**Kick-off: ultralight FPV quadcopter drone**

Pilots who film long, gentle flights want one small quadcopter that carries a proper action camera as well as the camera they steer by. We expect to build 200 a year.

**Targets**
- Four rotors in the 5 inch class, each giving 5.8 N at full throttle.
- Payload: a stripped action camera of up to 35 g in its case. We buy its board, lens and display; the case is ours.
- Take-off mass 315 g with battery and action camera.
- Eight minutes of gentle flight per charge.
- No propeller in an 80 degree wide picture from either camera. Each camera is set by hand from level to at least 25 degrees up.
- With propellers fitted, it lies in a case 400 x 310 mm inside.
- It lands on bare ground, and nothing hard may touch flat ground first. It will also end up on its back, and must survive its own weight there.
- A bent arm can be replaced alone, without soldering.
- Loss of the radio signal stops the motors.
- Dry weather, 0 to 35 °C.

**What it must take**
- Battery: four lithium cells, 14.8 V, 850 mAh, 31 x 62 x 32 mm, with an XT30 plug.
- Flight camera: 20 mm wide, two M2 holes a side, 6.5 mm apart.
- Video unit: 30.5 x 32.5 x 14.5 mm, M1.6 holes on a 25.5 mm square. Its antenna has a 3.2 mm stem.
- Radio receiver with a T antenna about 165 mm across, and a satellite receiver 15.6 mm square.

**Shop and suppliers**

We have the usual small-aircraft workshop: machining, sheet and laminate cutting, several kinds of printing, and electronics assembly. Outside firms do moulding, casting, forming and finishing.

## Design

**Where the propellers may go**

The pictures decide the plan view, so I start there. I take a two-blade propeller of 5.2 x 2.5 inch, whose tips run at a radius of 66 mm. The obvious layout is a symmetrical X, with all four motors 76 mm off the centreline. The action camera's lens sits 15 mm to the left, because the display fills the other half of its face. That puts the lens 61 mm from the left motor's line, inside the blade's reach, and the blade would sweep the lower corner of the picture.

So I spread the front motors to 110 mm and leave the rear ones at 76 mm, with 142 mm between front and rear. The lens is now 95 mm from the front left motor's line. With the camera level, asin(66/95) = 44 degrees, so the view is free to about 46 degrees on that side. Front and rear motors are 146 mm apart on each side, so the discs clear by 14 mm; the rear pair clears by 20 mm. Over the blades the aircraft measures 352 x 274 mm.

**Pack on the arms, electronics underneath**

The usual stack puts the electronics between arms and battery. That would lift the pack by the height of the electronics bay, 18 mm. I turn it over: the pack lies on a top plate directly above the arms, and the electronics hang below in a cage of six 18 mm standoffs. The middle of the pack is then 56 mm above the ground and the blades turn at about 53 mm, so the heaviest item sits almost in the rotor plane.

Each arm is a separate piece, clamped between the main plate and the top plate by two M2 screws. A one-piece frame would save screws, but one broken arm would scrap it. The motor leads run along the outside of the arm under cloth tape. To change an arm I take off the battery, cut the tape and take out four motor screws and two root screws; the leads stay soldered.

**Arms and plates**

I choose carbon laminate, with half of its fibres along the arm. Its edges, drawn sharp, are to be rounded and sealed, so that they don't chafe a lead. Aluminium 7075-T6 would be equally stiff in every direction, and a hard landing would leave a visible bend. But the 21.2 cm³ of arms and plates weigh 34 g in laminate and would weigh 60 g in aluminium, and the mass target can't spare the difference. Laminate can split unseen, so after a hard landing the pilot must flex each arm by hand, and cut the tape to look for splits if one creaks or gives. The plates are 1.5 mm thick; the arms are 4 mm thick and 8.5 mm wide, with slots that take out weight. The rails beside the slots widen toward the root. At the last slot of a front arm, 70 mm from the motor, they total 4.8 mm, so full thrust gives 5.8 × 70 / (4.8 × 4² / 6) = 32 MPa. Such laminate bears some 500 MPa in bending, so strength in flight is ample, and stiffness rules. With about 4.5 mm of laminate over 78 mm, and 55,000 N/mm² along the fibres, the motor rises 5.8 × 78³ / (3 × 55,000 × 24) = 0.7 mm. That is about 8.3 N/mm under some 20 g, so the arm rings near 103 Hz, or 6,200 rpm. Hover is about 9,300 rpm, so the rotors pass through it on the way up. In twist laminate is much softer than metal; that no arm rings that way at hover is to be tested.

**Thrust, torque and current**

For 5.8 N from this disc the ideal power is 5.8^1.5 / √(2 × 1.225 × 0.0137) = 76 W. A bought 2004-size outrunner of 3,000 rpm/V gives 0.0032 N m per ampere, so 19 A makes 0.06 N m. At 25,000 rpm that is 157 W, and a propeller with half the ideal efficiency is enough. The propeller sits directly on the bell, with no gearing. Two 3 x 7 x 3 ball bearings carry the shaft, and an E-clip holds it against thrust.

At that point a winding needs 25,000 / 3,000 + 19 × 0.12 = 10.6 V, a duty of 0.72. The pack gives 4 × 13.7 + 1.5 = 56 A. The XT30 pair is rated for 30 A, so the processor must pull the current back to 30 A after two seconds. Rated running takes 20 A. A short on the board could set the pack alight, so a 40 A fuse sits in the plus lead at the aircraft's XT30 plug.

One board carries the flight processor and all four speed controllers. A second board would take room from the 7.4 mm above it, through which the 3 mm pack leads run. The control board hangs on rubber grommets and keeps 1.5 mm from the standoffs.

**Mounts that hold, pieces that give**

At 200 a year no mould is worth making, so the mounts and the camera case are printed in PA12 powder. That suits shapes with sockets, hooks and sleeves at odd angles. PA12 is too stiff to be a landing leg, though. The four legs are separate TPU pins, turned from bar and snapped into the feet. The video antenna stands in a TPU tube cut from stock, which cushions its stem when the aircraft rolls over.

The flight camera hangs between two cheeks on the nose standoffs. It turns on its lower screws, and the upper ones run in curved slots whose ends stop it at 0 and 30 degrees. The action camera has two fingers between three prongs, squeezed by one M3 bolt. Heels on the fingers meet the mount's floor at 0 and 30 degrees. The guard round the lens stands 0.5 mm ahead of the glass; 1 mm lower, it would leave the glass 0.5 mm proud.

**Leads, assembly and service**

The frame is built on its back. The top plate goes down with its screws in it, the arms drop over them, and the main plate follows with the video unit already fixed. Then come standoffs, board, motors and mounts. The harnesses plug into the board from below, and into the video unit from the side, before the belly plate closes the cage. A window in that plate is there for the board's USB socket and boot button, which aren't in the model yet. The radio receiver rides on the antenna clip, so the belly comes off without it. Cable ties hold the pack leads and the action camera's lead to the main plate. The rear strap's buckle lies on top of the pack. On the flank it would pass 5 mm from the rear left disc, where one forgotten strap end could bring the aircraft down. On top, the free end is 16 mm long and the nearest disc is 24 mm from the buckle. Screws that touch polycarbonate carry a dry nylon patch, since locking adhesive cracks that plastic.

**Check against the brief**

- Thrust of 5.8 N a rotor: to be tested. The shaft power is there for two seconds. Then the 30 A limit leaves each rotor 7.1 A from the pack, enough for about 20,400 rpm and 5.8 × (20.4 / 25)² = 3.9 N. The buyer must say whether that will do.
- Payload of 35 g: not shown yet. My tally is about 32 g in its case, too close for estimated masses; to be weighed with a filter on.
- Take-off mass of 315 g: missed. My tally is about 331 g: 323 g of pieces and some 8 g of leads. The control board's chips aren't drawn, and come on top. The laminate frame alone does not close the gap. Will the buyer accept these 16 g and the chips, or name a lighter video unit? It is also outside the 250 g class with any useful pack.
- Eight minutes: to be tested. Hover needs about 37 W for the motors and 22 W for the electronics; 80% of 12.6 Wh lasts some 10 minutes.
- Clear pictures: met. Each side needs 40 degrees. The action camera has 45 degrees free on its worse side over the whole tilt range, the flight camera 56.
- Tilt: met, 0 to 30 degrees on both, against 25 asked. How firmly the clamps hold is to be tested.
- Case: met, 352 x 274 mm in 400 x 310 mm.
- Landing: met for a level touchdown on flat ground; beyond about 14 degrees nose down, the flight camera touches first. That stays open: the front legs must reach lower or further forward, unless the buyer rules out such landings. When level, the lowest hard edge is 3.1 mm up at the rear feet and 4.2 mm at the front.
- On its back: to be tested. I estimate that the camera mount begins to yield at about 15 N against a stop with its bolt slack; the aircraft weighs 3.2 N.
- Arm replaced alone, without soldering: met.
- Stop on loss of signal: to be tested; it switches off all four bridges.
- Dry weather, 0 to 35 °C: nothing is sealed, which dry use allows. Board temperature is to be tested. The board has no heat sink and relies on moving air, so long bench runs under power need a fan.
- Given units: met; each has its seat at the stated size.

Some weak spots remain. The centre of mass is 10 mm ahead of the middle, so the front rotors carry 57% of the weight. The rear strap's short free end gives a lap of only 16 mm. A strap that slipped out of its buckle could still reach a blade, so the grip of that lap is to be tested. That the fuse carries the 60 A which the processor allows for two seconds and the steady 30 A after them, and opens on a short, is to be tested. So is the heating of the XT30 pair in those two seconds, at twice its rating.

The model that follows is still too heavy. Strap, fuse and XT30 pair hold up its release until they are tested, and so do the mass, the two-second limit on full thrust and the nose-down landing until the buyer has answered.

design.py (build123d, millimetres) builds the pieces and their assembly, and ends with product, the parts list, where each made piece names the folder of its shop programs. Its other words: bodies: what moves as one, the first standing still; joins: how the copies of a body hold; joints: a tree, each at 0 in the pose drawn; holds_by: the pair that keeps a setting, or hand, or load; stops: copies that meet at the end of a range; cables: drawn only; order: each copy with the way it comes from, and how far; show: about six seconds of the product at work; limbs: a latch, tab or flap that bends as part of its piece; yearly: how many are made in a year; spec: the ratings, loads, sizes and flows of such a product; drives: what moves each axis; tools: tool points with their payload; balances: it walks, flies, swims or balances. Part 1 of 2:

FILE: design.py
"""Ultralight 5 inch FPV quadcopter. The nose points to -y; the aircraft's left is +x."""
import math

from build123d import *


PLATE_T, ARM_T, ARM_W = 1.5, 4, 8.5
# Slots under the tape and between the plates take weight out of an arm; its rails widen toward the root, so that
# full thrust lifts a motor about 0.7
RAIL_OUT, RAIL_IN, RIB, ROOT_SLOT_W, ROOT_SLOT_FROM = 1.5, 2.5, 2, 4, 5.2
STANDOFF_D, STANDOFF_L, STANDOFF_THREAD = 4, 18, 6  # knurled, for the fingers and the printed sleeves
BELLY_Z = 10.5
STANDOFF_Z = BELLY_Z + PLATE_T
MAIN_Z = STANDOFF_Z + STANDOFF_L
ARM_Z = MAIN_Z + PLATE_T
TOP_Z = ARM_Z + ARM_T
DECK_Z = TOP_Z + PLATE_T
FRONT_MOTOR, REAR_MOTOR = (110, -71), (76, 71)
NOSE_POST, FRONT_POST, REAR_POST = (11.5, -64), (16, -47), (16, -2)
FRONT_BOLT, REAR_BOLT = (30.5, -51), (30, 6)
TAIL_BOLT = (8, 44.5)
M2, M2_CLEAR, M16_CLEAR, M3_CLEAR = 2, 2.2, 1.8, 3.3
M2_CLOSE = 2.15  # an arm's two screws also locate it, to about a degree
M2_NUT_H, M2_LOCK_H = 1.6, 2.2
STACK = 25.5  # standard square of control boards and video units
BOARD_Y, VIDEO_Y = -24, 23
WAIST, DECK_WAIST = 15.5, 14
DECK_TAIL = 11  # leaves the video unit's screws open to a key
TIE_W, TIE_T, TIE_AT, TIE_SPAN = 1.8, 0.8, (12, -29.5), 6.8  # cable ties, each through two holes of the main plate
PAD_LOBE_AT, PAD_LOBE_R, PAD_HOLE = 6.5, 3.6, 6.6
ROUTED_R = 1.5

# ---- Motor, 2004 size, bought complete and balanced
MOTOR_PCD = 12  # standard motor foot: four M2 on a 12 mm circle
BASE_D, BASE_T, BASE_NOTCH_AT, BASE_NOTCH_R = 17, 2.4, 9.4, 4.2
SEAT_D, TUBE_D, TUBE_TOP, TUBE_BORE = 9.6, 8.6, 9.3, 6
BEARING_BORE, BEARING_D, BEARING_W, BEARING_Z = 3, 7, 3, (0, 6.5)  # ball bearing 683ZZ
BEARING_PRESS, BOND_GAP, LEAD_IN = 0.01, 0.04, 0.2
STATOR_D, STATOR_H, STATOR_Z, SLOTS, TOOTH_W, YOKE_R, SHOE_AT = 20, 4, 4.4, 12, 1.4, 5.5, 9.3
END_TURN = 0.8
POLES, AIR_GAP, MAGNET_H, MAGNET_ARC = 14, 0.2, 4.6, 22
BELL_D, RING_BORE, RING_Z, RING_TOP = 24, 22.6, 4, 10.3
MAGNET_TOP, COMB_H, COMB_ARC = STATOR_Z + (STATOR_H + MAGNET_H) / 2, 1.2, 3.4
SHIM_D, SHIM_T = 4.2, 0.2  # the lower shim is picked for 0.05 of end play
BELL_Z = BEARING_Z[1] + BEARING_W + SHIM_T
RIM_TOP, RIM_R, RIM_CHAMFER, CONE_TOP, HUB_D, HUB_TOP = 11, 10.6, 0.5, 13, 9, 14
SPOKE_W, SPOKE_SPREAD, SPOKE_APEX, WINDOW_R, WINDOW_IN = 1, 19, 3, 0.7, 4.8
JOURNAL_D, SHAFT_END, SHAFT_SEAT, SHAFT_PRESS, SHAFT_TOP = BEARING_BORE, -1.8, 2, 0.012, 17.5
CLIP_GROOVE, CLIP_D, CLIP_T, GROOVE_W = 2.3, 6, 0.6, 0.65  # E-clip DIN 6799
PILOT_D, PROP_SCREWS = 1.5, 5  # standard T mount: 1.5 mm pilot, two M2 screws 5 mm apart
LEAD_D, LEAD_PITCH, LEAD_Z, SLEEVE_FROM, SLEEVE_TO = 1.2, 1.3, 1.15, 7.6, 16

# ---- Propeller, 5.2 x 2.5 inch, bought. Rows: radius, leading edge, trailing edge, their heights, thickness
PROP_HUB_D, PROP_HUB_H, PROP_DRAFT, PROP_EDGE, PROP_CAMBER = 11, 5, 1, 0.2, 0.04
BLADE = [(3.9, 3.0, -3.0, 3.1, 1.6, 2.6), (7, 4.1, -4.1, 3.5, 1.2, 2.3), (11, 6.1, -6.1, 4.3, 0.7, 1.9),
         (16, 7.6, -7.6, 4.9, 0.5, 1.6), (22, 7.5, -7.6, 5.0, 0.6, 1.4), (29, 6.8, -7.1, 4.9, 1.0, 1.2),
         (36, 6.0, -6.4, 4.7, 1.4, 1.0), (43, 5.2, -5.7, 4.5, 1.9, 0.9), (50, 4.4, -5.1, 4.2, 2.3, 0.8),
         (56, 3.7, -4.5, 4.0, 2.5, 0.7), (61, 2.8, -4.1, 3.8, 2.7, 0.6), (64, 1.7, -3.8, 3.6, 2.8, 0.5),
         (66, 0, -3.6, 3.4, 2.9, 0.4)]
HUB_CORE_AT, HUB_CORE_D, HUB_CORE_H = 3, 2.6, 3.6
BLADE_ANGLES = (54, -54, 152, 43)  # front left, front right, rear left, rear right

SLEEVE_R, SLEEVE_BORE, SLEEVE_LEAD_IN = 3.4, 3.9, 0.4
EYE_Y, EYE_Z, EYE_TILT, TILT_RANGE = -77.5, 17.3, 14, 30
EYE_W, EYE_SCREWS, EYE_PLAY = 20, 6.5, 0.05  # standard 20 mm flight camera, two M2 a side
CHEEK_T, CHEEK_H, CHEEK_FRONT, CHEEK_PIVOT, CHEEK_SLOT = 3.4, 16.5, -82.5, 2.3, 2.6
COLLAR_R, COLLAR_TOP = 3, STANDOFF_L - 0.2  # shuts the cheek in between the plates
HINGE_Y, HINGE_Z, HINGE_R, ACTION_TILT = -55.5, 43.5, 4, 5
MOUNT_W, EAR_H, MOUNT_FRONT, MOUNT_BACK, HEEL, HEEL_L = 19, 7.4, HINGE_Y - HINGE_R, HINGE_Y + HINGE_R, 4.2, 3.5
PRONG_T, FINGER_T, FINGER_PLAY = 3, 3, 0.1
STALK_T, STALK_ROOT, STALK_SLIT, NUT_POCKET = 2, 3.6, 1, 2  # the outer prongs stand on stalks that the bolt bends
FOOT_T, FOOT_COLLAR_H, FOOT_PLAY = 3, 4.5, 0.1
LEG_D, LEG_L, LEG_SOCKET, LEG_BOSS_D = 4.4, 9.6, 3.4, 6.6  # a leg folds by 3 to 4 before anything hard meets the ground
LEG_NECK_D, LEG_NECK_AT, LEG_NECK_W, LEG_LEAD_IN = 3.4, 1.2, 1.1, 0.6  # snaps behind a bead in its socket
FRONT_LEG, REAR_LEG = ((23.8, -51), 30, -20), ((23, 5.4), 42, 50)  # toe, lean, and heading from +x
WHIP_Y, WHIP_Z, WHIP_D, WHIP_HALF, CLIP_X, CLIP_W, CLIP_SLEEVE_H = -53, 15.5, 4.4, 82, 14, 3.5, 5
MAST_Y, MAST_LEAN, MAST_D, MAST_TUBE_D, MAST_TUBE_BORE, MAST_TUBE_TOP, MAST_L = 44, 24, 3.2, 6, 3, 38, 66
MAST_CAP_D, MAST_CAP_L = 16, 18
# The tube and the antenna's stem stand on the floor of a socket; a slot in it passes the coaxial lead's plug
MAST_FLOOR, MAST_SOCKET_TOP, MAST_SOCKET_D, MAST_BOSS_D, MAST_SLOT = 3, 13, 5.8, 8.4, (4, 2.2)
TAIL_Z, TAIL_T, TAIL_FRONT, TAIL_STEP, TAIL_END, GPS_Y = 25.6, 2, 40, 52, 72, 62.5
TAIL_POCKET, GPS_SLOT_Y = 1, 52.2

# ---- Action camera; y and z from its hinge
SHELL_W, SHELL_H, SHELL_Z, SHELL_R, WALL = 68, 47, 6, 3.5, 1.1
FACE_Y, SEAM_Y, BACK_Y, HUMP_Y, BEZEL_Y = -11.5, -7.5, -3, 1.5, -15.5
BEZEL, SCREEN = (-33.6, -2.5, 6.6, 50.8), (-31, -5.2, 21.5, 48)  # x from, x to, z from, z to
HUMP = (-2, 33.5, 24.5, 50)
SPINE_KNEE, SPINE_TOP = HUMP[2] + 2, 48  # each finger runs on up the back wall as a rib, and joins the hump
# The lens guard stands 0.5 ahead of the glass
LENS_AT, LENS_D, LENS_L, GUARD_D, GUARD_H, GUARD_LIP, GUARD_RIBS = (15, 40), 14.4, 8.8, 23.6, 4.6, 1, 14
VENTS, VENT_W = [(2.6, 25, 21), (4.2, 25, 16.4), (2, 25, 11.6)], 2.2  # x from, x to, z
SHELL_SCREWS = [(29.3, 10.7), (29.3, 48.3), (-29.3, 10.7), (0.8, 48.3)]
CAMERA_BOARD_Y, CAMERA_BOARD_T, BOSS_D, SCREW_SEAT_Y = -6.6, 1, 4, -4.3
POWER_PORT = (-17, 14)
CARD_W, CARD_L, CARD_T, CARD_PINCH, CARD_Y, CARD_Z = 11, 15, 0.8, 0.06, -4.95, 33  # standard microSD, in the right-hand edge
USB_W, USB_H, USB_L, USB_Y, USB_Z = 8.9, 3.2, 7.3, -5.8, 19  # standard USB-C socket, below the card
KEY_ROOT, KEY_AT, KEY_W, KEY_SLIT, KEY_ZS, SWITCH_H = 10, 21.5, 6.2, 0.8, (12.5, 19.5), 1.2  # mode and shutter keys, in the back

# ---- Electrics
PACK_VOLTS, BURST_AMPS = 14.8, 60  # see the rails, above the cables
BOARD_Z, BOARD_T, BOARD_HALF, BOARD_TAB, BOARD_SHOULDER, BOARD_NOSE, BOARD_TAIL = 21, 1.6, 19.5, 12.5, 18.5, 24, 28
GROMMET_NECK, GROMMET_D, GROMMET_LIP = 3, 4.4, 0.9
PHASE_PITCH, SIDE_PADS_X, FRONT_PADS_Y = 4, 17.75, -22.25
BATTERY_PADS, CAPACITOR_PADS = ((8.5, 24.25), (0.75, 24.25)), ((17.5, -10), (17.5, -13))  # plus, minus
CAMERA_PADS = ((-17.75, -7.5), (-17.75, -9.5))  # plus, minus
VIDEO_SOCKET, GPS_SOCKET, RADIO_SOCKET = (-6.75, 25), (-8.5, 19.5), (-6, 9.25)  # upright, under the board
SH_W, SH_H, SH_DEPTH, SH_GRIP, SH_PINCH, SH_WIRE = 2.9, 4.3, 3, 2, 0.06, 0.6  # standard JST SH, 1 mm pitch
PACK_W, PACK_L, PACK_H, PACK_R, PAD_T = 31, 62, 32, 3, 3
PACK_LEAD_D, CAMERA_LEAD_D = 3, 1
PACK_Z = DECK_Z + PAD_T
STRAP_W, STRAP_T, FRONT_STRAP_Y, REAR_STRAP_Y, LAP_Z = 13.6, 1.3, -20.5, 20.5, 58.5
BUCKLE_X, LAP_END = 7, -12  # on top of the pack; the free end between them is too short to reach a blade
CAN_D, CAN_L, CAN_Y, CAN_Z = 8, 12, -62, 30
VIDEO_W, VIDEO_L, VIDEO_H = 30.5, 32.5, 14.5
VIDEO_PORT = (-8, -10)  # its harness plugs into the open right-hand side: y, z from the top face
RECEIVER_Y, RECEIVER_W, RECEIVER_L, TRAY_T = -33, 11, 18, 1
TAPE_FROM, FRONT_TAPE_TO, REAR_TAPE_TO, TAPE_LAP, TAPE_SKEW = 18, 74, 61, 11, 14
XT30_PITCH, XT30_KEY = 5, (2.4, 0.6)  # standard XT30 pair
FUSE_W, FUSE_L = 3.6, 10  # over its sleeve

LOW = (Align.CENTER, Align.CENTER, Align.MIN)
HIGH = (Align.CENTER, Align.CENTER, Align.MAX)


def both(*points):
    """Each point and its twin on the other side."""
    return [(side * p[0], *p[1:]) for p in points for side in (1, -1)]


def square(y):
    """The four holes of a standard stack."""
    return both((STACK / 2, y - STACK / 2), (STACK / 2, y + STACK / 2))


def heading(a, b):
    return math.degrees(math.atan2(b[1] - a[1], b[0] - a[0]))


def front(y):
    """The plane across the aircraft at y, seen from the nose; it extrudes forward."""
    return Plane.XZ.offset(-y)


def rounded(corners):
    """A face through corners (x, y) or (x, y, radius)."""
    with BuildSketch() as face:
        points = [c[:2] for c in corners]
        area = sum(a[0] * b[1] - a[1] * b[0] for a, b in zip(points, points[1:] + points[:1]))
        Polygon(*(points if area > 0 else points[::-1]), align=None)
        for x, y, *radius in corners:
            if radius:
                fillet(face.vertices().sort_by_distance((x, y, 0))[0], radius[0])
    return face.sketch


def symmetric(half):
    return rounded(half + [(-c[0], *c[1:]) for c in reversed(half)])


def panel(box, radius, inset=0):
    """A rounded rectangle from (x from, x to, z from, z to)."""
    x0, x1, z0, z1 = box
    with BuildSketch() as face:
        with Locations(((x0 + x1) / 2, (z0 + z1) / 2)):
            RectangleRounded(x1 - x0 - 2 * inset, z1 - z0 - 2 * inset, max(radius - inset, 0.3))
    return face.sketch


def kinks(sketch):
    """The vertices of a sketch at which its outline has a corner."""
    found = []
    for vertex in sketch.vertices():
        at = Vector(vertex)
        ways = [e % end for e in sketch.edges() for end in (0, 1) if (e @ end - at).length < 1e-4]
        if len(ways) == 2 and abs(ways[0].dot(ways[1])) < 0.999:
            found.append(vertex)
    return found


def turned(profile):
    """A solid of revolution about z, from (radius, z) corners."""
    with BuildPart() as part:
        with BuildSketch(Plane.XZ):
            add(rounded(profile))
        revolve(axis=Axis.Z)
    return part.part


# ======== Frame

def make_arm(motor, post, bolt, tape_to, slots):
    """An arm about its motor's axis, root toward -x. Turned over, it serves the other side."""
    frame = Plane(origin=motor, x_dir=Vector(motor) - Vector(bolt), z_dir=(0, 0, 1))
    post, bolt = (frame.to_local_coords(Vector(p)) for p in (post, bolt))
    first, pitch, root = TAPE_FROM + 2.5, (tape_to - TAPE_FROM - 5 + RIB) / slots, post - bolt

    def half_slot(u):
        return ARM_W / 2 - RAIL_OUT - (RAIL_IN - RAIL_OUT) * (u - first) / (FRONT_TAPE_TO - first)

    with BuildPart() as arm:
        with BuildSketch() as outline:
            with Locations(bolt / 2):
                SlotCenterToCenter(bolt.length, ARM_W)
            with Locations((post + bolt) / 2):
                SlotCenterToCenter((post - bolt).length, ARM_W, rotation=heading(tuple(post), tuple(bolt)))
            Circle(PAD_LOBE_AT - 0.5)
            with PolarLocations(PAD_LOBE_AT, 4, 45):
                Circle(PAD_LOBE_R)
            fillet(kinks(outline.sketch), 2 * ROUTED_R)
            Circle(PAD_HOLE / 2, mode=Mode.SUBTRACT)
            with PolarLocations(MOTOR_PCD / 2, 4, 45):
                Circle(M2_CLEAR / 2, mode=Mode.SUBTRACT)
            with Locations(post, bolt):
                Circle(M2_CLOSE / 2, mode=Mode.SUBTRACT)
            for k in range(slots):
                a, b = first + k * pitch, first + (k + 1) * pitch - RIB
                add(rounded([(-u, side * half_slot(u), 1.7) for u, side in ((a, 1), (b, 1), (b, -1), (a, -1))]), mode=Mode.SUBTRACT)
            with Locations(bolt + root / 2):
                SlotCenterToCenter(root.length - 2 * ROOT_SLOT_FROM, ROOT_SLOT_W, rotation=heading(tuple(post), tuple(bolt)), mode=Mode.SUBTRACT)
        extrude(amount=ARM_T)
    return arm.part


def make_front_arm():
    return make_arm(FRONT_MOTOR, FRONT_POST, FRONT_BOLT, FRONT_TAPE_TO, 3)


def make_rear_arm():
    return make_arm(REAR_MOTOR, REAR_POST, REAR_BOLT, REAR_TAPE_TO, 2)


def make_main_plate():
    notch = CAN_Y + CAN_D / 2 + 0.3
    edge = [(8, notch, ROUTED_R), (8, -67.5, 3.4), (15, -67.5, 3.4), (15, -53, 4), (33.8, -56.4, 4.2), (36, -47.7, 4.2),
            (WAIST, -41, 4), (WAIST, -9, 4), (36.2, 4.5, 4.2), (31.5, 12.2, 4.2), (WAIST, 3.5, 3), (WAIST, 38.5, 2.5),
            (11.5, 41, ROUTED_R), (11.5, 48, 3), (4.6, 48, 1), (4.6, 40.6, 3)]
    with BuildPart() as plate:
        with BuildSketch():
            add(symmetric(edge))
            for window in [(-10, 10, -47, -39.5), (-9, 9, -34.5, -13.5), (-10, 10, -8.5, 2), (-10, 10, 12, 35)]:
                add(panel(window, 2.5), mode=Mode.SUBTRACT)
            with Locations(*both(FRONT_POST, REAR_POST, FRONT_BOLT, REAR_BOLT)):
                Circle(M2_CLOSE / 2, mode=Mode.SUBTRACT)
            with Locations(*both(NOSE_POST, TAIL_BOLT), *square(BOARD_Y)):
                Circle(M2_CLEAR / 2, mode=Mode.SUBTRACT)
            with Locations(*both(TIE_AT)):
                with GridLocations(1, TIE_SPAN, 1, 2):
                    Circle(M2_CLEAR / 2, mode=Mode.SUBTRACT)
            with Locations(*square(VIDEO_Y)):
                Circle(M16_CLEAR / 2, mode=Mode.SUBTRACT)
        extrude(amount=PLATE_T)
    return plate.part


def make_top_plate():
    edge = [(10.3, -47, ROUTED_R), (10.3, -52.5, 2), (35, -58.7, 5), (37.6, -48, 5), (DECK_WAIST, -39, 6),
            (DECK_WAIST, -10.5, 5), (37, 4, 4.8), (31.7, 12.7, 4.8), (DECK_TAIL, 6.3, 2), (DECK_TAIL, 30, 4)]
    with BuildPart() as plate:
        with BuildSketch():
            add(symmetric(edge))
            for window in [(-9, 9, -41.5, -32), (-9, 9, -28, -5), (-6.5, 6.5, 4, 26)]:
                add(panel(window, 3), mode=Mode.SUBTRACT)
            with Locations(*both(FRONT_POST, REAR_POST, FRONT_BOLT, REAR_BOLT)):
                Circle(M2_CLOSE / 2, mode=Mode.SUBTRACT)
        extrude(amount=PLATE_T)
    return plate.part


def make_belly_plate():
    edge = [(15, -67.5, 3.4), (15, -54, 3), (22, -51.5, 2.5), (20, -44, 3), (13, -39, 6), (14.5, -10, 6), (19.5, -5, 3),
            (19.5, REAR_POST[1] + SLEEVE_R, 3.4)]
    with BuildPart() as plate:
        with BuildSketch():
            add(symmetric(edge))
            for window in [(-9.5, 9.5, -62.5, -49), (-9, 9, -44, -29), (-10, 10, -25, -2.5)]:  # the last opens USB socket and boot button
                add(panel(window, 3), mode=Mode.SUBTRACT)
            with Locations(*both(NOSE_POST, FRONT_POST, REAR_POST)):
                Circle(M2_CLEAR / 2, mode=Mode.SUBTRACT)
        extrude(amount=PLATE_T)
    return plate.part


def make_standoff():
    with BuildPart() as post:
        Cylinder(STANDOFF_D / 2, STANDOFF_L, align=LOW)
        chamfer(post.edges().filter_by(GeomType.CIRCLE), LEAD_IN)
        Cylinder(0.8, STANDOFF_L, align=LOW, mode=Mode.SUBTRACT)
        with Locations((0, 0, 0), (0, 0, STANDOFF_L - STANDOFF_THREAD)):
            Cylinder(M2 / 2, STANDOFF_THREAD, align=LOW, mode=Mode.SUBTRACT)
    return post.part


# ======== Motor and propeller

def make_motor_base():
    seat, c = (BEARING_D - BEARING_PRESS) / 2, LEAD_IN
    tube, step = (TUBE_D - BOND_GAP) / 2, TUBE_BORE / 2
    with BuildPart() as base:
        add(turned([(seat + c, 0), (BASE_D / 2, 0), (BASE_D / 2, BASE_T), (SEAT_D / 2, BASE_T), (SEAT_D / 2, STATOR_Z),
                    (tube, STATOR_Z), (tube, TUBE_TOP - c), (tube - c, TUBE_TOP), (seat + c, TUBE_TOP), (seat, TUBE_TOP - c),
                    (seat, BEARING_Z[1]), (step, BEARING_Z[1]), (step, BEARING_W), (seat, BEARING_W), (seat, c)]))
        with PolarLocations(BASE_NOTCH_AT, 4):
            Cylinder(BASE_NOTCH_R, BASE_T, align=LOW, mode=Mode.SUBTRACT)
        with PolarLocations(MOTOR_PCD / 2, 4, 45):
            Cylinder(M2 / 2, BASE_T, align=LOW, mode=Mode.SUBTRACT)
    return base.part


def bell_windows():
    """The eight openings between four V pairs of spokes."""
    tip = Vector(RIM_R, 0).rotate(Axis.Z, SPOKE_SPREAD)
    lean, length = heading((SPOKE_APEX, 0), tuple(tip)), (tip - Vector(SPOKE_APEX, 0)).length
    with BuildSketch() as windows:
        Circle(RIM_R)
        Circle(WINDOW_IN, mode=Mode.SUBTRACT)
        with PolarLocations(SPOKE_APEX, 4):
            for side in (1, -1):
                Rectangle(length + 1, SPOKE_W, rotation=side * lean, align=(Align.MIN, Align.CENTER), mode=Mode.SUBTRACT)
        add(offset(windows.sketch, -WINDOW_R, kind=Kind.INTERSECTION, mode=Mode.PRIVATE), mode=Mode.REPLACE)
        offset(amount=WINDOW_R)
    return windows.sketch


def make_bell():
    spigot, bore, r = (RING_BORE - BOND_GAP) / 2, SHAFT_SEAT / 2, BELL_D / 2
    skirt = RIM_R + 0.1
    with BuildPart() as tooth:
        with BuildSketch(Plane.XZ):
            with Locations(((skirt + spigot) / 2, MAGNET_TOP - COMB_H / 2)):
                Rectangle(spigot - skirt, COMB_H)
        revolve(axis=Axis.Z, revolution_arc=COMB_ARC)
    with BuildPart() as bell:
        add(turned([(bore, BELL_Z), (spigot, BELL_Z), (spigot, RING_TOP), (r, RING_TOP), (r, RIM_TOP - RIM_CHAMFER),
                    (r - RIM_CHAMFER, RIM_TOP), (RIM_R, RIM_TOP), (HUB_D / 2, CONE_TOP), (HUB_D / 2, HUB_TOP - LEAD_IN),
                    (HUB_D / 2 - LEAD_IN, HUB_TOP), (bore, HUB_TOP)]))
        extrude(bell_windows(), HUB_TOP, dir=(0, 0, 1), mode=Mode.SUBTRACT)
        # the skirt carries the ring and stops the magnets; its teeth space them, poles in turn
        add(turned([(skirt, MAGNET_TOP), (spigot, MAGNET_TOP), (spigot, BELL_Z), (skirt, BELL_Z)]))
        with PolarLocations(0, POLES, (360 / POLES + MAGNET_ARC - COMB_ARC) / 2):
            add(tooth.part)
        with PolarLocations(PROP_SCREWS / 2, 2):
            Cylinder(M2 / 2, HUB_TOP, align=LOW, mode=Mode.SUBTRACT)
    return bell.part


def make_rotor_ring():
    inner, outer, c = RING_BORE / 2, BELL_D / 2, LEAD_IN
    return turned([(inner, RING_Z), (outer, RING_Z), (outer, RING_TOP), (inner + c, RING_TOP), (inner, RING_TOP - c)])


def make_shaft():
    r, seat, pilot, c = JOURNAL_D / 2, (SHAFT_SEAT + SHAFT_PRESS) / 2, PILOT_D / 2, LEAD_IN
    groove_top = -SHIM_T
    groove_low, seat_top = groove_top - GROOVE_W, HUB_TOP - c
    return turned([(0, SHAFT_END), (r - c, SHAFT_END), (r, SHAFT_END + c), (r, groove_low), (CLIP_GROOVE / 2, groove_low),
                   (CLIP_GROOVE / 2, groove_top), (r, groove_top), (r, BELL_Z), (seat, BELL_Z), (seat, seat_top - 0.3),
                   (pilot, seat_top), (pilot, SHAFT_TOP - c), (pilot - c, SHAFT_TOP), (0, SHAFT_TOP)])


def make_stator_core():
    with BuildPart() as core:
        with BuildSketch(Plane.XY.offset(STATOR_Z)):
            with PolarLocations(SHOE_AT, SLOTS):
                Rectangle(2, 4.1, align=(Align.MIN, Align.CENTER))
                Rectangle(SHOE_AT - YOKE_R + 0.5, TOOTH_W, align=(Align.MAX, Align.CENTER))
            Circle(STATOR_D / 2, mode=Mode.INTERSECT)
            Circle(YOKE_R)
            Circle(TUBE_D / 2, mode=Mode.SUBTRACT)
        extrude(amount=STATOR_H)
    return core.part


def make_winding():
    """Twelve coils, their links, and the star of leads under the stator."""
    low, first, turn = STATOR_Z - END_TURN, 5.7, 0.88
    with BuildPart() as coil:
        for k, width in enumerate((2.8, 3.3, 3.8, 4.2)):
            with BuildSketch(Plane.YZ.offset(first + k * turn)):
                with Locations((0, STATOR_Z + STATOR_H / 2)):
                    RectangleRounded(width, STATOR_H + 2 * END_TURN - 0.3 * (k % 2), 1.1)
                    Rectangle(TOOTH_W, STATOR_H, mode=Mode.SUBTRACT)
            extrude(amount=turn)
    with BuildPart() as winding:
        with PolarLocations(0, SLOTS):
            add(coil.part)
        add(turned([(5.3, low + 0.2), (6.1, low + 0.2), (6.1, low + 0.6), (5.3, low + 0.6)]))
        with Locations((-SLEEVE_FROM, 0, 0.3)):
            Box(1.7, 3.8, low, align=(Align.MIN, Align.CENTER, Align.MIN))
    return winding.part


def make_lead_sleeve():
    with BuildPart() as sleeve:
        with BuildSketch(Plane.YZ.offset(-SLEEVE_TO)):
            with Locations((0, LEAD_Z)):
                SlotOverall(4.9, 2.2)
                SlotOverall(4.2, 1.5, mode=Mode.SUBTRACT)
        extrude(amount=SLEEVE_TO - SLEEVE_FROM)
    return sleeve.part


def make_magnet():
    inner, outer = STATOR_D / 2 + AIR_GAP, (RING_BORE - BOND_GAP) / 2
    with BuildPart() as magnet:
        with BuildSketch(Plane.XZ):
            with Locations(((inner + outer) / 2, STATOR_Z + STATOR_H / 2)):
                Rectangle(outer - inner, MAGNET_H)
        revolve(axis=Axis.Z, revolution_arc=MAGNET_ARC)
    return magnet.part


def make_ring(bore, outside, height):
    with BuildPart() as ring:
        Cylinder(outside / 2, height, align=LOW)
        Cylinder(bore / 2, height, align=LOW, mode=Mode.SUBTRACT)
    return ring.part


def make_outer_ring():
    r, race, shield = BEARING_D / 2, 3, 2.2
    return turned([(race, 0), (r, 0), (r, BEARING_W), (race, BEARING_W), (race, BEARING_W - 0.3),
                   (shield, BEARING_W - 0.3), (shield, 0.3), (race, 0.3)])


def make_e_clip():
    with BuildPart() as clip:
        with BuildSketch():
            Circle(CLIP_D / 2)
            Circle(CLIP_GROOVE / 2, mode=Mode.SUBTRACT)
            Polygon((0, -0.9), (3.2, -1.2), (3.2, 1.2), (0, 0.9), align=None, mode=Mode.SUBTRACT)
        extrude(amount=CLIP_T)
    return clip.part


def blade_section(row, hand):
    """A cambered four-digit airfoil, from the trailing edge over its back and round the nose to its face."""
    r, lead, trail, lead_z, trail_z, thick = row
    points, stations = [], (1, 0.8, 0.6, 0.4, 0.25, 0.12, 0.04)
    for s, side in [*((s, 1) for s in stations), (0, 0), *((s, -1) for s in stations[::-1])]:
        mean = lead_z + (trail_z - lead_z) * s + PROP_CAMBER * (lead - trail) * 4 * s * (1 - s)
        half = 2.6 * math.sqrt(s) * (1 - s) * (thick - PROP_EDGE / 3) / 2 + s * PROP_EDGE / 2
        points.append(Vector(r, hand * (lead + (trail - lead) * s), mean + side * half))
    with BuildLine() as section:
        Spline(*points)
        Line(points[-1], points[0])
    return Face(section.wire())


def make_propeller(hand):
    """hand 1 turns anticlockwise seen from above, -1 clockwise."""
    sections = [blade_section(row, hand) for row in BLADE]
    with BuildPart() as blade:
        loft(sections)
    r, lean = PROP_HUB_D / 2, math.tan(math.radians(PROP_DRAFT))
    with BuildPart() as propeller:
        add(turned([(0, 0), (r, 0), (r - lean * PROP_HUB_H, PROP_HUB_H, 0.4), (0, PROP_HUB_H)]))
        with PolarLocations(0, 2):
            add(blade.part)
        Cylinder((PILOT_D + 0.1) / 2, PROP_HUB_H, align=LOW, mode=Mode.SUBTRACT)
        with PolarLocations(PROP_SCREWS / 2, 2):
            Cylinder(M2_CLEAR / 2, PROP_HUB_H, align=LOW, mode=Mode.SUBTRACT)
        with PolarLocations(HUB_CORE_AT, 2, 90):
            Cone(HUB_CORE_D / 2, HUB_CORE_D / 2 - lean * HUB_CORE_H, HUB_CORE_H, align=LOW, mode=Mode.SUBTRACT)
    return propeller.part


def make_propeller_ccw():
    return make_propeller(1)


def make_propeller_cw():
    return make_propeller(-1)


def make_tape(length, hand):
    """Tape wound over an arm and its three leads, which pass from the top to the rear edge."""
    skew, half = math.radians(TAPE_SKEW), ARM_W / 2

    def section(u, skin):
        beside = min(0.2 + (u - TAPE_FROM) / 6, 1.5)
        above = min(max((54 - u) / 6, 0.1), 1.9)
        corners = [(-half - skin, -skin, 0), (half + beside + skin, -skin, 0), (half + beside + skin, ARM_T + above + skin, 0.4),
                   (-2.4, ARM_T + above + skin, 0.4), (-half - skin, ARM_T + skin, 0)]
        plane = Plane(origin=(-u, 0, 0), x_dir=(hand * math.sin(skew), math.cos(skew), 0), z_dir=(math.cos(skew), -hand * math.sin(skew), 0))
        return plane * rounded([(hand * v / math.cos(skew), z, *([skin + r] if skin else [])) for v, z, r in corners])

    laps = round((length - TAPE_FROM) / TAPE_LAP)
    edges = [TAPE_FROM + (length - TAPE_FROM) * k / laps for k in range(laps + 1)]
    stations = [s for a, b in zip(edges, edges[1:]) for s in ((a, 0.45), (b - 0.2, 0.25))]
    with BuildPart() as tape:
        loft([section(u, skin) for u, skin in stations], ruled=True)
        loft([section(u, 0) for u in (TAPE_FROM - 0.5, *edges[1:-1], length)], ruled=True, mode=Mode.SUBTRACT)
    return tape.part


# ======== Printed mounts

def sleeve_bore(height):
    """A bore that is pressed 0.1 tight over a standoff's knurl, with a lead-in at its upper end."""
    r, c = SLEEVE_BORE / 2, SLEEVE_LEAD_IN
    return turned([(0, 0), (r, 0), (r, height - c), (r + c, height), (0, height)])


def make_cheek_left():
    """About its standoff's foot. The camera turns on the lower screw; the upper one runs in the slot."""
    inner, nose = EYE_W / 2 + EYE_PLAY - NOSE_POST[0], CHEEK_FRONT - NOSE_POST[1]
    outer, pivot = inner + CHEEK_T, (EYE_Y - NOSE_POST[1], EYE_Z - STANDOFF_Z)
    with BuildPart() as cheek:
        with BuildSketch():
            add(rounded([(inner, nose), (outer, nose, 0.8), (outer, -6.5), (SLEEVE_R - 0.1, -0.6), (inner, -0.6)]))
            Circle(SLEEVE_R)
        extrude(amount=CHEEK_H)
        with BuildSketch(Plane.YZ):
            add(rounded([(nose, CHEEK_H - 1.5), (nose + 1.5, CHEEK_H), (nose, CHEEK_H)]))
            add(rounded([(nose, 1), (nose + 1, 0), (nose, 0)]))
            with Locations(pivot):
                Circle(CHEEK_PIVOT / 2)
            with BuildLine(mode=Mode.PRIVATE):
                overrun = math.degrees((CHEEK_SLOT - M2) / 2 / EYE_SCREWS)
                track = CenterArc(pivot, EYE_SCREWS, 90 - overrun, 2 * overrun - TILT_RANGE)
            SlotArc(track, CHEEK_SLOT)
        extrude(amount=2 * SLEEVE_R, both=True, mode=Mode.SUBTRACT)
        Cylinder(COLLAR_R, COLLAR_TOP, align=LOW)
        add(sleeve_bore(COLLAR_TOP), mode=Mode.SUBTRACT)
    return cheek.part


def make_cheek_right():
    with BuildPart() as cheek:
        add(make_cheek_left())
        mirror(about=Plane.YZ, mode=Mode.REPLACE)
    return cheek.part


def make_camera_mount():
    """Two ears on the nose screws, a seat for the capacitor, and three prongs; z = 0 on the main plate."""
    (x, y), half, hinge = NOSE_POST, MOUNT_W / 2, (HINGE_Y, HINGE_Z - ARM_Z)
    floor, gap, ear = hinge[1] - HEEL, FINGER_T + 2 * FINGER_PLAY, x - SLEEVE_R + 0.1
    stalk, boss = PRONG_T / 2 + gap, hinge[1] - HINGE_R
    with BuildPart() as mount:
        with BuildSketch():
            add(symmetric([(ear, MOUNT_FRONT, 1), (ear, y), (x + SLEEVE_R - 0.1, y), (13.5, -56.5, 2), (half, -52.3), (half, MOUNT_BACK)]))
            with Locations(*both(NOSE_POST)):
                Circle(SLEEVE_R)
        extrude(amount=EAR_H)
        with BuildSketch(Plane.YZ):
            add(rounded([(MOUNT_FRONT, 0), (MOUNT_BACK, 0), (MOUNT_BACK, hinge[1]), (MOUNT_FRONT, hinge[1])]))
            with Locations(hinge):
                Circle(HINGE_R)
                Circle(M3_CLEAR / 2, mode=Mode.SUBTRACT)
        extrude(amount=half, both=True)
        with BuildSketch(front(MOUNT_BACK)) as slots:
            add(rounded([(PRONG_T / 2, floor), (stalk - STALK_SLIT, floor), (stalk - STALK_SLIT, STALK_ROOT), (stalk, STALK_ROOT),
                         (stalk, boss + 3 * HINGE_R), (PRONG_T / 2, boss + 3 * HINGE_R)]))
            add(rounded([(stalk + STALK_T, STALK_ROOT), (ear, STALK_ROOT), (ear, EAR_H), (half, EAR_H), (half, boss), (stalk + STALK_T, boss)]))
            mirror(slots.sketch_local, about=Plane.YZ)
        extrude(amount=2 * HINGE_R + 1, mode=Mode.SUBTRACT)
        with BuildSketch(Plane.YZ.offset(-half)):  # pocket for the M3 lock nut
            with Locations(hinge):
                RegularPolygon(5.7 / 2, 6, major_radius=False)
        extrude(amount=NUT_POCKET, mode=Mode.SUBTRACT)
        with Locations((0, CAN_Y, CAN_Z - ARM_Z)):
            Cylinder(CAN_D / 2 + 0.15, CAN_L + 1, rotation=(0, 90, 0), mode=Mode.SUBTRACT)
        with Locations(*both(NOSE_POST)):
            Cylinder(1.2, EAR_H, align=LOW, mode=Mode.SUBTRACT)
    return mount.part


def leg_place(leg, side=1):
    """The floor of a leg's socket; z runs out to the toe, which touches the ground."""
    (x, y), lean, turn = leg
    lean, turn = math.radians(lean), math.radians(turn)
    along = Vector(side * math.sin(lean) * math.cos(turn), math.sin(lean) * math.sin(turn), -math.cos(lean))
    return Plane(origin=Vector(side * x, y, LEG_D / 2) - along * (LEG_L - LEG_D / 2), z_dir=along).location


def make_leg():
    r, neck, top = LEG_D / 2, LEG_NECK_D / 2, LEG_NECK_AT + LEG_NECK_W
    with BuildPart() as leg:
        with BuildSketch(Plane.XZ):
            with BuildLine():
                Polyline((0, LEG_L), (0, 0), (r - LEG_LEAD_IN, 0), (r, LEG_LEAD_IN), (r, LEG_NECK_AT), (neck, LEG_NECK_AT), (neck, top),
                         (r, top), (r, LEG_L - r))
                RadiusArc((r, LEG_L - r), (0, LEG_L), -r)
            make_face()
        revolve(axis=Axis.Z)
    return leg.part


def make_foot(post, leg, collar=False):
    """A bar under two standoffs with the socket of a splayed leg at each end; z = 0 under the belly plate."""
    place, eye = Pos(0, -post[1], -BELLY_Z) * leg_place(leg), (post[0], 0)
    r, bead = LEG_D / 2, LEG_NECK_D / 2 + 0.05
    socket = turned([(0, 0), (r - LEG_LEAD_IN, 0), (r, LEG_LEAD_IN), (r, LEG_NECK_AT), (bead, LEG_NECK_AT), (bead, LEG_NECK_AT + 0.6),
                     (r, LEG_NECK_AT + LEG_NECK_W), (r, LEG_SOCKET - 0.3), (r + 0.3, LEG_SOCKET), (0, LEG_SOCKET)])
    with BuildPart() as foot:
        with Locations(place):
            add(turned([(0, -LEG_L), (LEG_BOSS_D / 2, -LEG_L), (LEG_BOSS_D / 2, LEG_SOCKET, 0.4), (0, LEG_SOCKET)]))
        split(bisect_by=Plane.XY, keep=Keep.BOTTOM)
        with BuildSketch():
            Rectangle(post[0], FOOT_T, align=(Align.MIN, Align.CENTER))
            with Locations(eye):
                Circle(SLEEVE_R + 0.1)
        extrude(amount=-FOOT_T)
        if collar:  # hooks round the belly plate's rear edge to a collar on the standoff
            gap, edge = PLATE_T + FOOT_PLAY, SLEEVE_R + FOOT_PLAY
            with BuildSketch(Plane.YZ.offset(post[0])):
                add(rounded([(edge, 0), (0, 0), (0, -2), (edge + 1.6, -2, 1), (edge + 1.6, gap + 2, 1), (0, gap + 2), (0, gap), (edge, gap)]))
            extrude(amount=2, both=True)
            with Locations((*eye, gap)):
                Cylinder(SLEEVE_R, FOOT_COLLAR_H, align=LOW)
                bore = STANDOFF_D / 2 + 0.15
                add(turned([(0, 0), (bore, 0), (bore, FOOT_COLLAR_H - SLEEVE_LEAD_IN), (bore + SLEEVE_LEAD_IN, FOOT_COLLAR_H), (0, FOOT_COLLAR_H)]),
                    mode=Mode.SUBTRACT)
        with Locations(place):
            add(socket, mode=Mode.SUBTRACT)
        with Locations(eye):
            Cylinder(1.2, FOOT_T, align=HIGH, mode=Mode.SUBTRACT)
        with Locations((*eye, -FOOT_T)):
            Cylinder(1.9, BELLY_Z, align=HIGH, mode=Mode.SUBTRACT)
        mirror(about=Plane.YZ)
    return foot.part


def make_front_foot():
    return make_foot(FRONT_POST, FRONT_LEG)


def make_rear_foot():
    return make_foot(REAR_POST, REAR_LEG, collar=True)


def make_antenna_clip():
    """Two sleeves on the front standoffs, each with a jaw that the T antenna snaps into from above."""
    centre, bore, jaw = (WHIP_Y - FRONT_POST[1], WHIP_Z - STANDOFF_Z), WHIP_D / 2 - 0.1, WHIP_D / 2 + 1.4
    mouth = WHIP_D / 2 - 0.3  # the antenna's soft sleeve gives
    with BuildPart() as clip:
        with BuildSketch(Plane.YZ.offset(CLIP_X - CLIP_W / 2)):
            with Locations(centre):
                Circle(jaw)
            add(rounded([(centre[0] - 2.2, 0), (centre[0] - jaw + 0.3, 2), (0, 2), (0, 0)]))
            add(rounded([(-12, 0), (2, 0), (2, centre[1] + 2.4), (-12, centre[1] + 2.4)]), mode=Mode.INTERSECT)
            with Locations(centre):
                Circle(bore, mode=Mode.SUBTRACT)
                add(symmetric([(mouth, 0), (mouth, 1.4), (mouth + 0.7, 3)]), mode=Mode.SUBTRACT)
        extrude(amount=CLIP_W)
        with Locations((FRONT_POST[0], 0, 0)):
            Cylinder(SLEEVE_R, CLIP_SLEEVE_H, align=LOW)
        with Locations((0, SLEEVE_R - 0.1, 0)):  # tie bar
            Box(FRONT_POST[0], 5.4, 3, align=(Align.MIN, Align.MAX, Align.MIN))
        # the radio receiver rides on this tray, so that it and its antenna are plugged together on the bench
        Box(RECEIVER_W / 2, RECEIVER_Y + RECEIVER_L / 2 - FRONT_POST[1], TRAY_T, align=Align.MIN)
        with Locations((FRONT_POST[0], 0, 0)):
            add(sleeve_bore(CLIP_SLEEVE_H), mode=Mode.SUBTRACT)
        mirror(about=Plane.YZ)
    return clip.part


def make_tail_bracket():
    """A block under the main plate's tail, the mast's socket and the satellite receiver's tray; z = 0 underneath."""
    mast, r, c = Location((0, MAST_Y, 0), (-MAST_LEAN, 0, 0)), MAST_SOCKET_D / 2, SLEEVE_LEAD_IN
    with BuildPart() as bracket:
        with Locations(mast):
            add(turned([(0, 0), (MAST_BOSS_D / 2, 0), (MAST_BOSS_D / 2, MAST_SOCKET_TOP), (0, MAST_SOCKET_TOP)]))
        split(bisect_by=Plane.XY, keep=Keep.TOP)
        with BuildSketch():
            add(symmetric([(11.5, TAIL_FRONT, 2), (11.5, TAIL_STEP - 2, 2), (9.5, TAIL_STEP + 1, 2), (9.5, 62, 3), (14, 67, 1.5), (11, TAIL_END, 2)]))
        extrude(amount=TAIL_T)
        with BuildSketch():
            add(symmetric([(11.5, TAIL_FRONT, 2), (11.5, TAIL_STEP - 3, 2)]))
        extrude(amount=MAIN_Z - TAIL_Z)
        with Locations(mast):
            add(turned([(0, MAST_FLOOR), (r, MAST_FLOOR), (r, MAST_SOCKET_TOP - c), (r + c, MAST_SOCKET_TOP), (0, MAST_SOCKET_TOP)]), mode=Mode.SUBTRACT)
            Box(*MAST_SLOT, 2 * MAST_FLOOR + 1, mode=Mode.SUBTRACT)
        with BuildSketch():  # passes the satellite receiver's plug
            with Locations((0, GPS_SLOT_Y)):
                RectangleRounded(7, 3.2, 0.5)
        extrude(amount=TAIL_T, mode=Mode.SUBTRACT)
        with BuildSketch():
            with Locations(*both(TAIL_BOLT)):
                RegularPolygon(4.3 / 2, 6, major_radius=False)
        extrude(amount=TAIL_POCKET, mode=Mode.SUBTRACT)
        with Locations(*both(TAIL_BOLT)):
            Cylinder(1.2, MAIN_Z - TAIL_Z, align=LOW, mode=Mode.SUBTRACT)
    return bracket.part


def make_mast_tube():
    """It grips the antenna's stem by 0.2, is gripped by as much, and bends when the aircraft turns over."""
    return make_ring(MAST_TUBE_BORE, MAST_TUBE_D, MAST_TUBE_TOP - MAST_FLOOR)


def make_battery_pad():
    # grips the pack and keeps it off the screw heads
    with BuildPart() as pad:
        with BuildSketch():
            RectangleRounded(2 * DECK_TAIL, 56, 3)
            with GridLocations(1, 26, 1, 2):
                RectangleRounded(12, 20, 3, mode=Mode.SUBTRACT)
        extrude(amount=PAD_T)
    return pad.part


# ======== Action camera

SHELL = (-SHELL_W / 2, SHELL_W / 2, SHELL_Z, SHELL_Z + SHELL_H)


def make_front_shell():
    inside = FACE_Y + WALL
    with BuildPart() as shell:
        extrude(front(SEAM_Y) * panel(SHELL, SHELL_R), SEAM_Y - FACE_Y)
        fillet(shell.faces().sort_by(Axis.Y)[0].edges(), 1.2)
        extrude(front(FACE_Y + 1.3) * panel(BEZEL, 2), FACE_Y + 1.3 - BEZEL_Y)
        chamfer(shell.faces().sort_by(Axis.Y)[0].edges(), 0.6)
        with BuildSketch(front(FACE_Y)):  # lens guard with the two lugs of a filter's bayonet
            with Locations(LENS_AT):
                Circle(GUARD_D / 2)
                with PolarLocations(GUARD_D / 2 + 0.6, 2, 42, 192):
                    RectangleRounded(3.6, 4.6, 0.7)
        extrude(amount=GUARD_H)
        with BuildSketch(front(FACE_Y)):  # the bayonet's rail, over the top and down the outer side
            with BuildLine(mode=Mode.PRIVATE):
                rail = CenterArc(LENS_AT, GUARD_D / 2, -60, 195)
            SlotArc(rail, 1.6)
        extrude(amount=GUARD_H - 1.4)
        with BuildSketch(front(FACE_Y - 0.3)):
            with Locations(LENS_AT):
                Circle(GUARD_D / 2 - WALL)
                with PolarLocations(LENS_D / 2 + 1.5, GUARD_RIBS):
                    Rectangle(6, 0.8, mode=Mode.SUBTRACT)
        extrude(amount=GUARD_H, mode=Mode.SUBTRACT)
        with Locations(front(FACE_Y - GUARD_H) * Pos(*LENS_AT)):  # the ribs end behind the lip, out of the picture
            Cylinder(GUARD_D / 2 - 1, GUARD_LIP, align=HIGH, mode=Mode.SUBTRACT)
        extrude(front(SEAM_Y) * panel(SHELL, SHELL_R, WALL), SEAM_Y - inside, mode=Mode.SUBTRACT)
        extrude(front(inside) * panel(BEZEL, 2, WALL), inside - BEZEL_Y - WALL, mode=Mode.SUBTRACT)
        for x, z in SHELL_SCREWS:
            with Locations(front(CAMERA_BOARD_Y) * Pos(x, z)):
                Cylinder(BOSS_D / 2, CAMERA_BOARD_Y - (BEZEL_Y if x < BEZEL[1] else FACE_Y) - WALL, align=LOW)
                Cylinder(0.65, 4.2, align=LOW, mode=Mode.SUBTRACT)
        with BuildSketch(front(inside)):
            add(panel(SCREEN, 0.4))
            with Locations(LENS_AT):
                Circle(LENS_D / 2 + 0.3)
            for x0, x1, z in VENTS:
                with Locations(((x0 + x1) / 2, z)):
                    SlotOverall(x1 - x0, VENT_W)
            with Locations((LENS_AT[0], 26.9)):  # microphone
                Circle(0.5)
            with Locations((LENS_AT[0] + 1, 24.6)):  # status lamp
                SlotOverall(4.4, 0.8)
        extrude(amount=inside - BEZEL_Y, mode=Mode.SUBTRACT)
        with Locations((BEZEL[1], FACE_Y - 1.4, 33)):  # side vent of the screen housing
            Box(3, 1.4, 15, mode=Mode.SUBTRACT)
        with Locations(front(FACE_Y - GUARD_H) * Pos(*LENS_AT) * Rot(0, 0, 138) * Pos(GUARD_D / 2 + 1.1, 0)):  # the filter's detent
            Cylinder(0.45, 1.2, align=HIGH, mode=Mode.SUBTRACT)
    return shell.part


def make_rear_shell():
    inside, swing = BACK_Y - WALL, math.radians(TILT_RANGE)
    back_heel = (HEEL * math.sin(swing), -HEEL * math.cos(swing))
    with BuildPart() as shell:
        extrude(front(BACK_Y) * panel(SHELL, SHELL_R), BACK_Y - SEAM_Y)
        fillet(shell.faces().sort_by(Axis.Y)[-1].edges(), 1.2)
        extrude(front(HUMP_Y) * panel(HUMP, 2.5), HUMP_Y - BACK_Y + 1.3)
        chamfer(shell.faces().sort_by(Axis.Y)[-1].edges(), 0.8)
        for x in (PRONG_T / 2 + FINGER_PLAY, -PRONG_T / 2 - FINGER_PLAY - FINGER_T):
            with BuildSketch(Plane.YZ.offset(x)):  # the heels stop the tilt on the mount's floor
                add(rounded([(-HEEL_L, -HEEL, 0.8), (0, -HEEL), back_heel,
                             (back_heel[0] + HEEL_L * math.cos(swing), back_heel[1] + HEEL_L * math.sin(swing), 0.8),
                             (3.6, 2, 3), (HUMP_Y, SPINE_KNEE), (BACK_Y, SPINE_TOP), (BACK_Y - 0.5, SPINE_TOP),
                             (BACK_Y - 0.5, SHELL_Z + 0.5), (-6, SHELL_Z + 0.5), (-3.5, 2, 3)]))
                Circle(M3_CLEAR / 2, mode=Mode.SUBTRACT)
            extrude(amount=FINGER_T)
        extrude(front(inside) * panel(SHELL, SHELL_R, WALL), inside - SEAM_Y, mode=Mode.SUBTRACT)
        extrude(front(HUMP_Y - WALL) * panel(HUMP, 2.5, WALL), HUMP_Y - BACK_Y, mode=Mode.SUBTRACT)
        with BuildSketch(front(SEAM_Y + 1)):  # tongues that locate the front shell
            for x in (-18, 18):
                with Locations((x, SHELL_Z + WALL + 0.6), (x, SHELL_Z + SHELL_H - WALL - 0.6)):
                    Rectangle(12, 0.8)
        extrude(amount=2.2)
        with BuildSketch(front(SEAM_Y + 1)):
            for x in (-18, 18):
                with Locations((x, SHELL_Z + WALL), (x, SHELL_Z + SHELL_H - WALL)):
                    Rectangle(12, 0.8)
        extrude(amount=1)
        for x, z in SHELL_SCREWS:
            rear = HUMP_Y if z > HUMP[2] else BACK_Y
            with Locations(front(CAMERA_BOARD_Y + CAMERA_BOARD_T) * Pos(x, z)):
                Cylinder(2.6, rear - CAMERA_BOARD_Y - CAMERA_BOARD_T, align=HIGH)
                Cylinder(M16_CLEAR / 2 + 0.05, 10, align=HIGH, mode=Mode.SUBTRACT)
            with Locations(front(SCREW_SEAT_Y) * Pos(x, z)):
                Cylinder(1.7, 10, align=HIGH, mode=Mode.SUBTRACT)
        with BuildSketch(front(BACK_Y)):  # window for the power plug, and outlet vents
            with Locations(POWER_PORT):
                RectangleRounded(6.4, 5, 1)
            with Locations((-18, 36)):
                with GridLocations(1, 4.6, 1, 3):
                    SlotOverall(20, VENT_W)
        extrude(amount=WALL, mode=Mode.SUBTRACT)
        with BuildSketch(front(BACK_Y)):  # each key is a tongue of the back wall, over a switch on the board
            tip = KEY_AT + KEY_W / 2
            add(panel((KEY_ROOT, tip + KEY_SLIT, KEY_ZS[0] - KEY_W / 2 - KEY_SLIT, KEY_ZS[1] + KEY_W / 2 + KEY_SLIT), 0.3))
            for z in KEY_ZS:
                add(panel((0, tip, z - KEY_W / 2, z + KEY_W / 2), 1), mode=Mode.SUBTRACT)
        extrude(amount=WALL, mode=Mode.SUBTRACT)
        with Locations(*[front(BACK_Y) * Pos(KEY_AT, z) for z in KEY_ZS]):
            Cylinder(KEY_W / 2 - 0.8, 0.8, align=HIGH)
        with Locations((-SHELL_W / 2, CARD_Y, CARD_Z)):  # card slot with a notch for the nail
            Box(4 * WALL, CARD_T + 0.7, CARD_W + 1, mode=Mode.SUBTRACT)
            Cylinder(3, 3, rotation=(-90, 0, 0), align=LOW, mode=Mode.SUBTRACT)
        with Locations((-SHELL_W / 2, SEAM_Y, USB_Z)):  # notch for the USB socket
            Box(2 * WALL + 0.4, 2 * (inside - SEAM_Y), USB_W + 0.6, mode=Mode.SUBTRACT)
        with Locations((SHELL_W / 2, SEAM_Y, SHELL_Z + 5), (-6, SEAM_Y, SHELL_Z + SHELL_H)):  # nicks in the seam, to prise it open
            Box(0.8, 1, 0.8, mode=Mode.SUBTRACT)
    return shell.part

def make_camera_board():
    # main board of the stripped camera, with its shields, regulator, switches, card holder and USB socket
    rear, mouth = CAMERA_BOARD_Y + CAMERA_BOARD_T, 0.2 - SHELL_W / 2
    with BuildPart() as board:
        with BuildSketch(front(rear)):
            add(panel(SHELL, SHELL_R + 1, 2.4))
            with Locations(*SHELL_SCREWS):
                Circle(M16_CLEAR / 2, mode=Mode.SUBTRACT)
        extrude(amount=CAMERA_BOARD_T)
        extrude(front(CAMERA_BOARD_Y) * panel((-29, -5, 16, 46), 1), 1.6)
        extrude(front(rear) * panel((-26, -8, 10, 22), 1), -1)
        extrude(front(rear) * panel((5, 26, 28, 47), 1), -4.5)
        for z in KEY_ZS:
            with Locations(front(rear) * Pos(KEY_AT, z)):
                Box(4, 3, SWITCH_H - 0.4, align=HIGH)
                Cylinder(0.8, SWITCH_H, align=HIGH)
        extrude(front(rear) * panel((mouth + 2.4, mouth + CARD_L + 1, CARD_Z - 6.5, CARD_Z + 6.5), 0.5), -1.3)
        with Locations((mouth, CARD_Y, CARD_Z)):
            Box(CARD_L, CARD_T - CARD_PINCH, CARD_W, align=(Align.MIN, Align.CENTER, Align.CENTER), mode=Mode.SUBTRACT)
        for mode, inset, depth in ((Mode.ADD, 0, USB_L), (Mode.SUBTRACT, 0.3, USB_L - 1)):
            with BuildSketch(Plane.YZ.offset(mouth)):
                with Locations((USB_Y, USB_Z)):
                    RectangleRounded(USB_H - 2 * inset, USB_W - 2 * inset, 1.3 - inset)
            extrude(amount=depth, mode=mode)
    return board.part


def make_memory_card():
    with BuildPart() as card:
        Box(CARD_L, CARD_T, CARD_W, align=(Align.MIN, Align.CENTER, Align.CENTER))
    return card.part


def make_heat_spreader():
    with BuildPart() as spreader:
        extrude(front(CAMERA_BOARD_Y) * panel((3, 26, 14, 25), 1), 3)
    return spreader.part


def make_display():
    with BuildPart() as display:
        extrude(front(BEZEL_Y + WALL) * panel((SCREEN[0] - 1, SCREEN[1] + 1, SCREEN[2] - 3, SCREEN[3] + 1), 0.6), -2.4)
    return display.part


def make_lens_barrel():
    r, length = LENS_D / 2, LENS_L
    return turned([(0, 0), (r, 0), (r, length, 0.4), (5.8, length), (5.5, length - 0.8), (0, length - 0.8)])


def make_lens_glass(r):
    """A domed front element with the ring of its aperture."""
    with BuildPart() as glass:
        with BuildSketch(Plane.XZ):
            with BuildLine():
                Polyline((0, 1), (0, 0), (r, 0), (r, 0.1))
                RadiusArc((r, 0.1), (0.62 * r, 0.6), -3 * r)
                Polyline((0.62 * r, 0.6), (0.56 * r, 0.3), (0.36 * r, 0.3), (0.32 * r, 0.7))
                RadiusArc((0.32 * r, 0.7), (0, 1), -r)
            make_face()
        revolve(axis=Axis.Z)
    return glass.part


# ======== Flight camera and radio

EYE_LENS_Y = -11.3


def make_flight_camera():
    """About its pivot; the lens looks along -y, midway between the two screws."""
    mid, half = EYE_SCREWS / 2, EYE_W / 2
    with BuildPart() as camera:
        extrude(front(3.5) * panel((-half, half, mid - half, mid + half), 2.5), 10.5)
        chamfer(camera.faces().sort_by(Axis.Y)[0].edges(), 1)
        extrude(front(7) * panel((-7.5, 7.5, mid - 8, mid + 8), 2), 3.5)
        with Locations(front(-7) * Pos(0, mid)):
            add(turned([(0, 0), (9, 0), (9.4, 1), (9.4, 3.6), (9.1, 5.5, 0.5), (7.6, 5.5), (7.6, 4.9), (7.1, 4.9), (7.1, 5.4), (6.3, 5.4),
                        (5.9, -7 - EYE_LENS_Y), (0, -7 - EYE_LENS_Y)]))
        with BuildSketch(front(-5)):  # the hood blends the square body into the lens ring
            with Locations((0, mid)):
                RectangleRounded(EYE_W - 0.4, EYE_W - 0.4, 3.5)
        with BuildSketch(front(EYE_LENS_Y + 0.2)):
            with Locations((0, mid)):
                RectangleRounded(EYE_W - 0.8, EYE_W - 0.8, 8)
        loft()
        with BuildSketch(front(-7)):  # the lens guard's lower lip
            with Locations((0, mid)):
                Circle(10.4)
                Circle(8.4, mode=Mode.SUBTRACT)
                Polygon((0, 0), (-8, -11), (8, -11), align=None, mode=Mode.INTERSECT)
        extrude(amount=6.1)
        with Locations(*both((half - 1.75, 0, 0), (half - 1.75, 0, EYE_SCREWS))):
            Cylinder(M2 / 2, 3.5, rotation=(0, 90, 0), mode=Mode.SUBTRACT)
    return camera.part


def sh_nose(ways, pinch=0):
    """The section of a JST SH plug's nose; the ribs on one face key it."""
    w = (ways + 0.8 + pinch) / 2
    return symmetric([(w, -0.95), (w, 0.95), (w - 0.6 - pinch, 0.95), (w - 0.6 - pinch, 0.55)])


def make_sh_socket(ways):
    """z = 0 at its mouth, which looks along +z."""
    with BuildPart() as socket:
        Box(ways + 2, SH_W, SH_H, align=HIGH)
        extrude(sh_nose(ways), -SH_DEPTH, mode=Mode.SUBTRACT)
    return socket.part


def make_sh_plug(ways):
    with BuildPart() as plug:
        Box(ways + 2, SH_W - 0.1, SH_GRIP, align=LOW)
        extrude(sh_nose(ways, SH_PINCH), -SH_DEPTH)
    return plug.part


def video_port():
    return Plane(origin=(-VIDEO_W / 2, *VIDEO_PORT), x_dir=(0, 1, 0), z_dir=(-1, 0, 0)).location


def make_video_unit():
    """Finned case; z = 0 is the face that bears on the main plate."""
    with BuildPart() as unit:
        with BuildSketch():
            RectangleRounded(VIDEO_W, VIDEO_L, 2.5)
        extrude(amount=-VIDEO_H)
        chamfer(unit.faces().sort_by(Axis.Z)[0].edges(), 1)
        with Locations((0, 0, -VIDEO_H)):
            with GridLocations(3, 1, 7, 1):
                Box(1.4, 24, 0.8, align=LOW, mode=Mode.SUBTRACT)
        with Locations(*square(0)):
            Cylinder(0.8, 3.5, align=HIGH, mode=Mode.SUBTRACT)
        extrude(video_port() * sh_nose(6), -SH_DEPTH, mode=Mode.SUBTRACT)
    return unit.part


def make_video_antenna():
    r, cap, top = MAST_D / 2, MAST_CAP_D / 2, MAST_L + MAST_CAP_L
    return turned([(0, MAST_FLOOR), (r - 0.3, MAST_FLOOR), (r, MAST_FLOOR + 1), (r, MAST_L - 5), (2.6, MAST_L - 4.5), (3, MAST_L - 0.8), (cap, MAST_L, 0.8), (cap, top, 1.5), (0, top)])


def make_control_antenna():
    """A 900 MHz T: its whips sweep up a little and end in caps."""
    body, cap = 16, 12
    with BuildPart() as antenna:
        with Locations(Rot(0, 90, 0)):
            add(turned([(0, 0), (WHIP_D / 2, 0), (WHIP_D / 2, body), (1.2, body + 3), (0, body + 3)]))
        with BuildLine() as whip:
            TangentArc((body, 0, 0), (WHIP_HALF - cap, 0, 2.8), tangent=(1, 0, 0))
        with BuildSketch(Plane.YZ.offset(body)):
            Circle(0.85)
        sweep(path=whip.line)
        with Locations(Plane(origin=whip.line @ 1, z_dir=whip.line % 1)):
            add(turned([(0, -0.5), (1.6, -0.5, 0.6), (1.6, cap, 1.2), (0, cap)]))
        mirror(about=Plane.YZ)
        with Locations(Rot(-90, 0, 0)):
            Cylinder(1.3, 3.6, align=LOW)
    return antenna.part


def make_slab(x, y, z, radius=0.8):
    with BuildPart() as slab:
        with BuildSketch():
            RectangleRounded(x, y, radius)
        extrude(amount=z)
    return slab.part


# ======== Control board and power

def board_corners():
    # half the outline: tabs reach between the standoffs at both ends, with 1.5 of room for the grommets to give
    return [(BOARD_TAB, -BOARD_NOSE, 1), (BOARD_TAB, -BOARD_SHOULDER, 1), (BOARD_HALF, -BOARD_SHOULDER, 2),
            (BOARD_HALF, BOARD_SHOULDER, 2), (BOARD_TAB, BOARD_SHOULDER, 1), (BOARD_TAB, BOARD_TAIL, 1)]


def make_control_board():
    with BuildPart() as board:
        with BuildSketch():
            add(symmetric(board_corners()))
            with Locations(*square(0)):
                Circle(GROMMET_NECK / 2, mode=Mode.SUBTRACT)
        extrude(amount=BOARD_T)
    return board.part


def make_grommet():
    r, neck, top = GROMMET_D / 2, GROMMET_NECK / 2, MAIN_Z - M2_NUT_H - BOARD_Z
    return turned([(1, -GROMMET_LIP), (r - 0.4, -GROMMET_LIP), (r, 0), (neck, 0), (neck, BOARD_T), (r, BOARD_T), (r, top), (1, top)])


def make_capacitor():
    r, half = CAN_D / 2, CAN_L / 2
    return turned([(0, -half), (r, -half, 0.6), (r, half - 2.4), (r - 0.4, half - 1.9), (r, half - 1.4), (r, half, 0.6), (0, half)])


def make_battery():
    with BuildPart() as pack:
        Box(PACK_W, PACK_L, PACK_H, align=LOW)
        fillet(pack.edges(), PACK_R)
    return pack.part
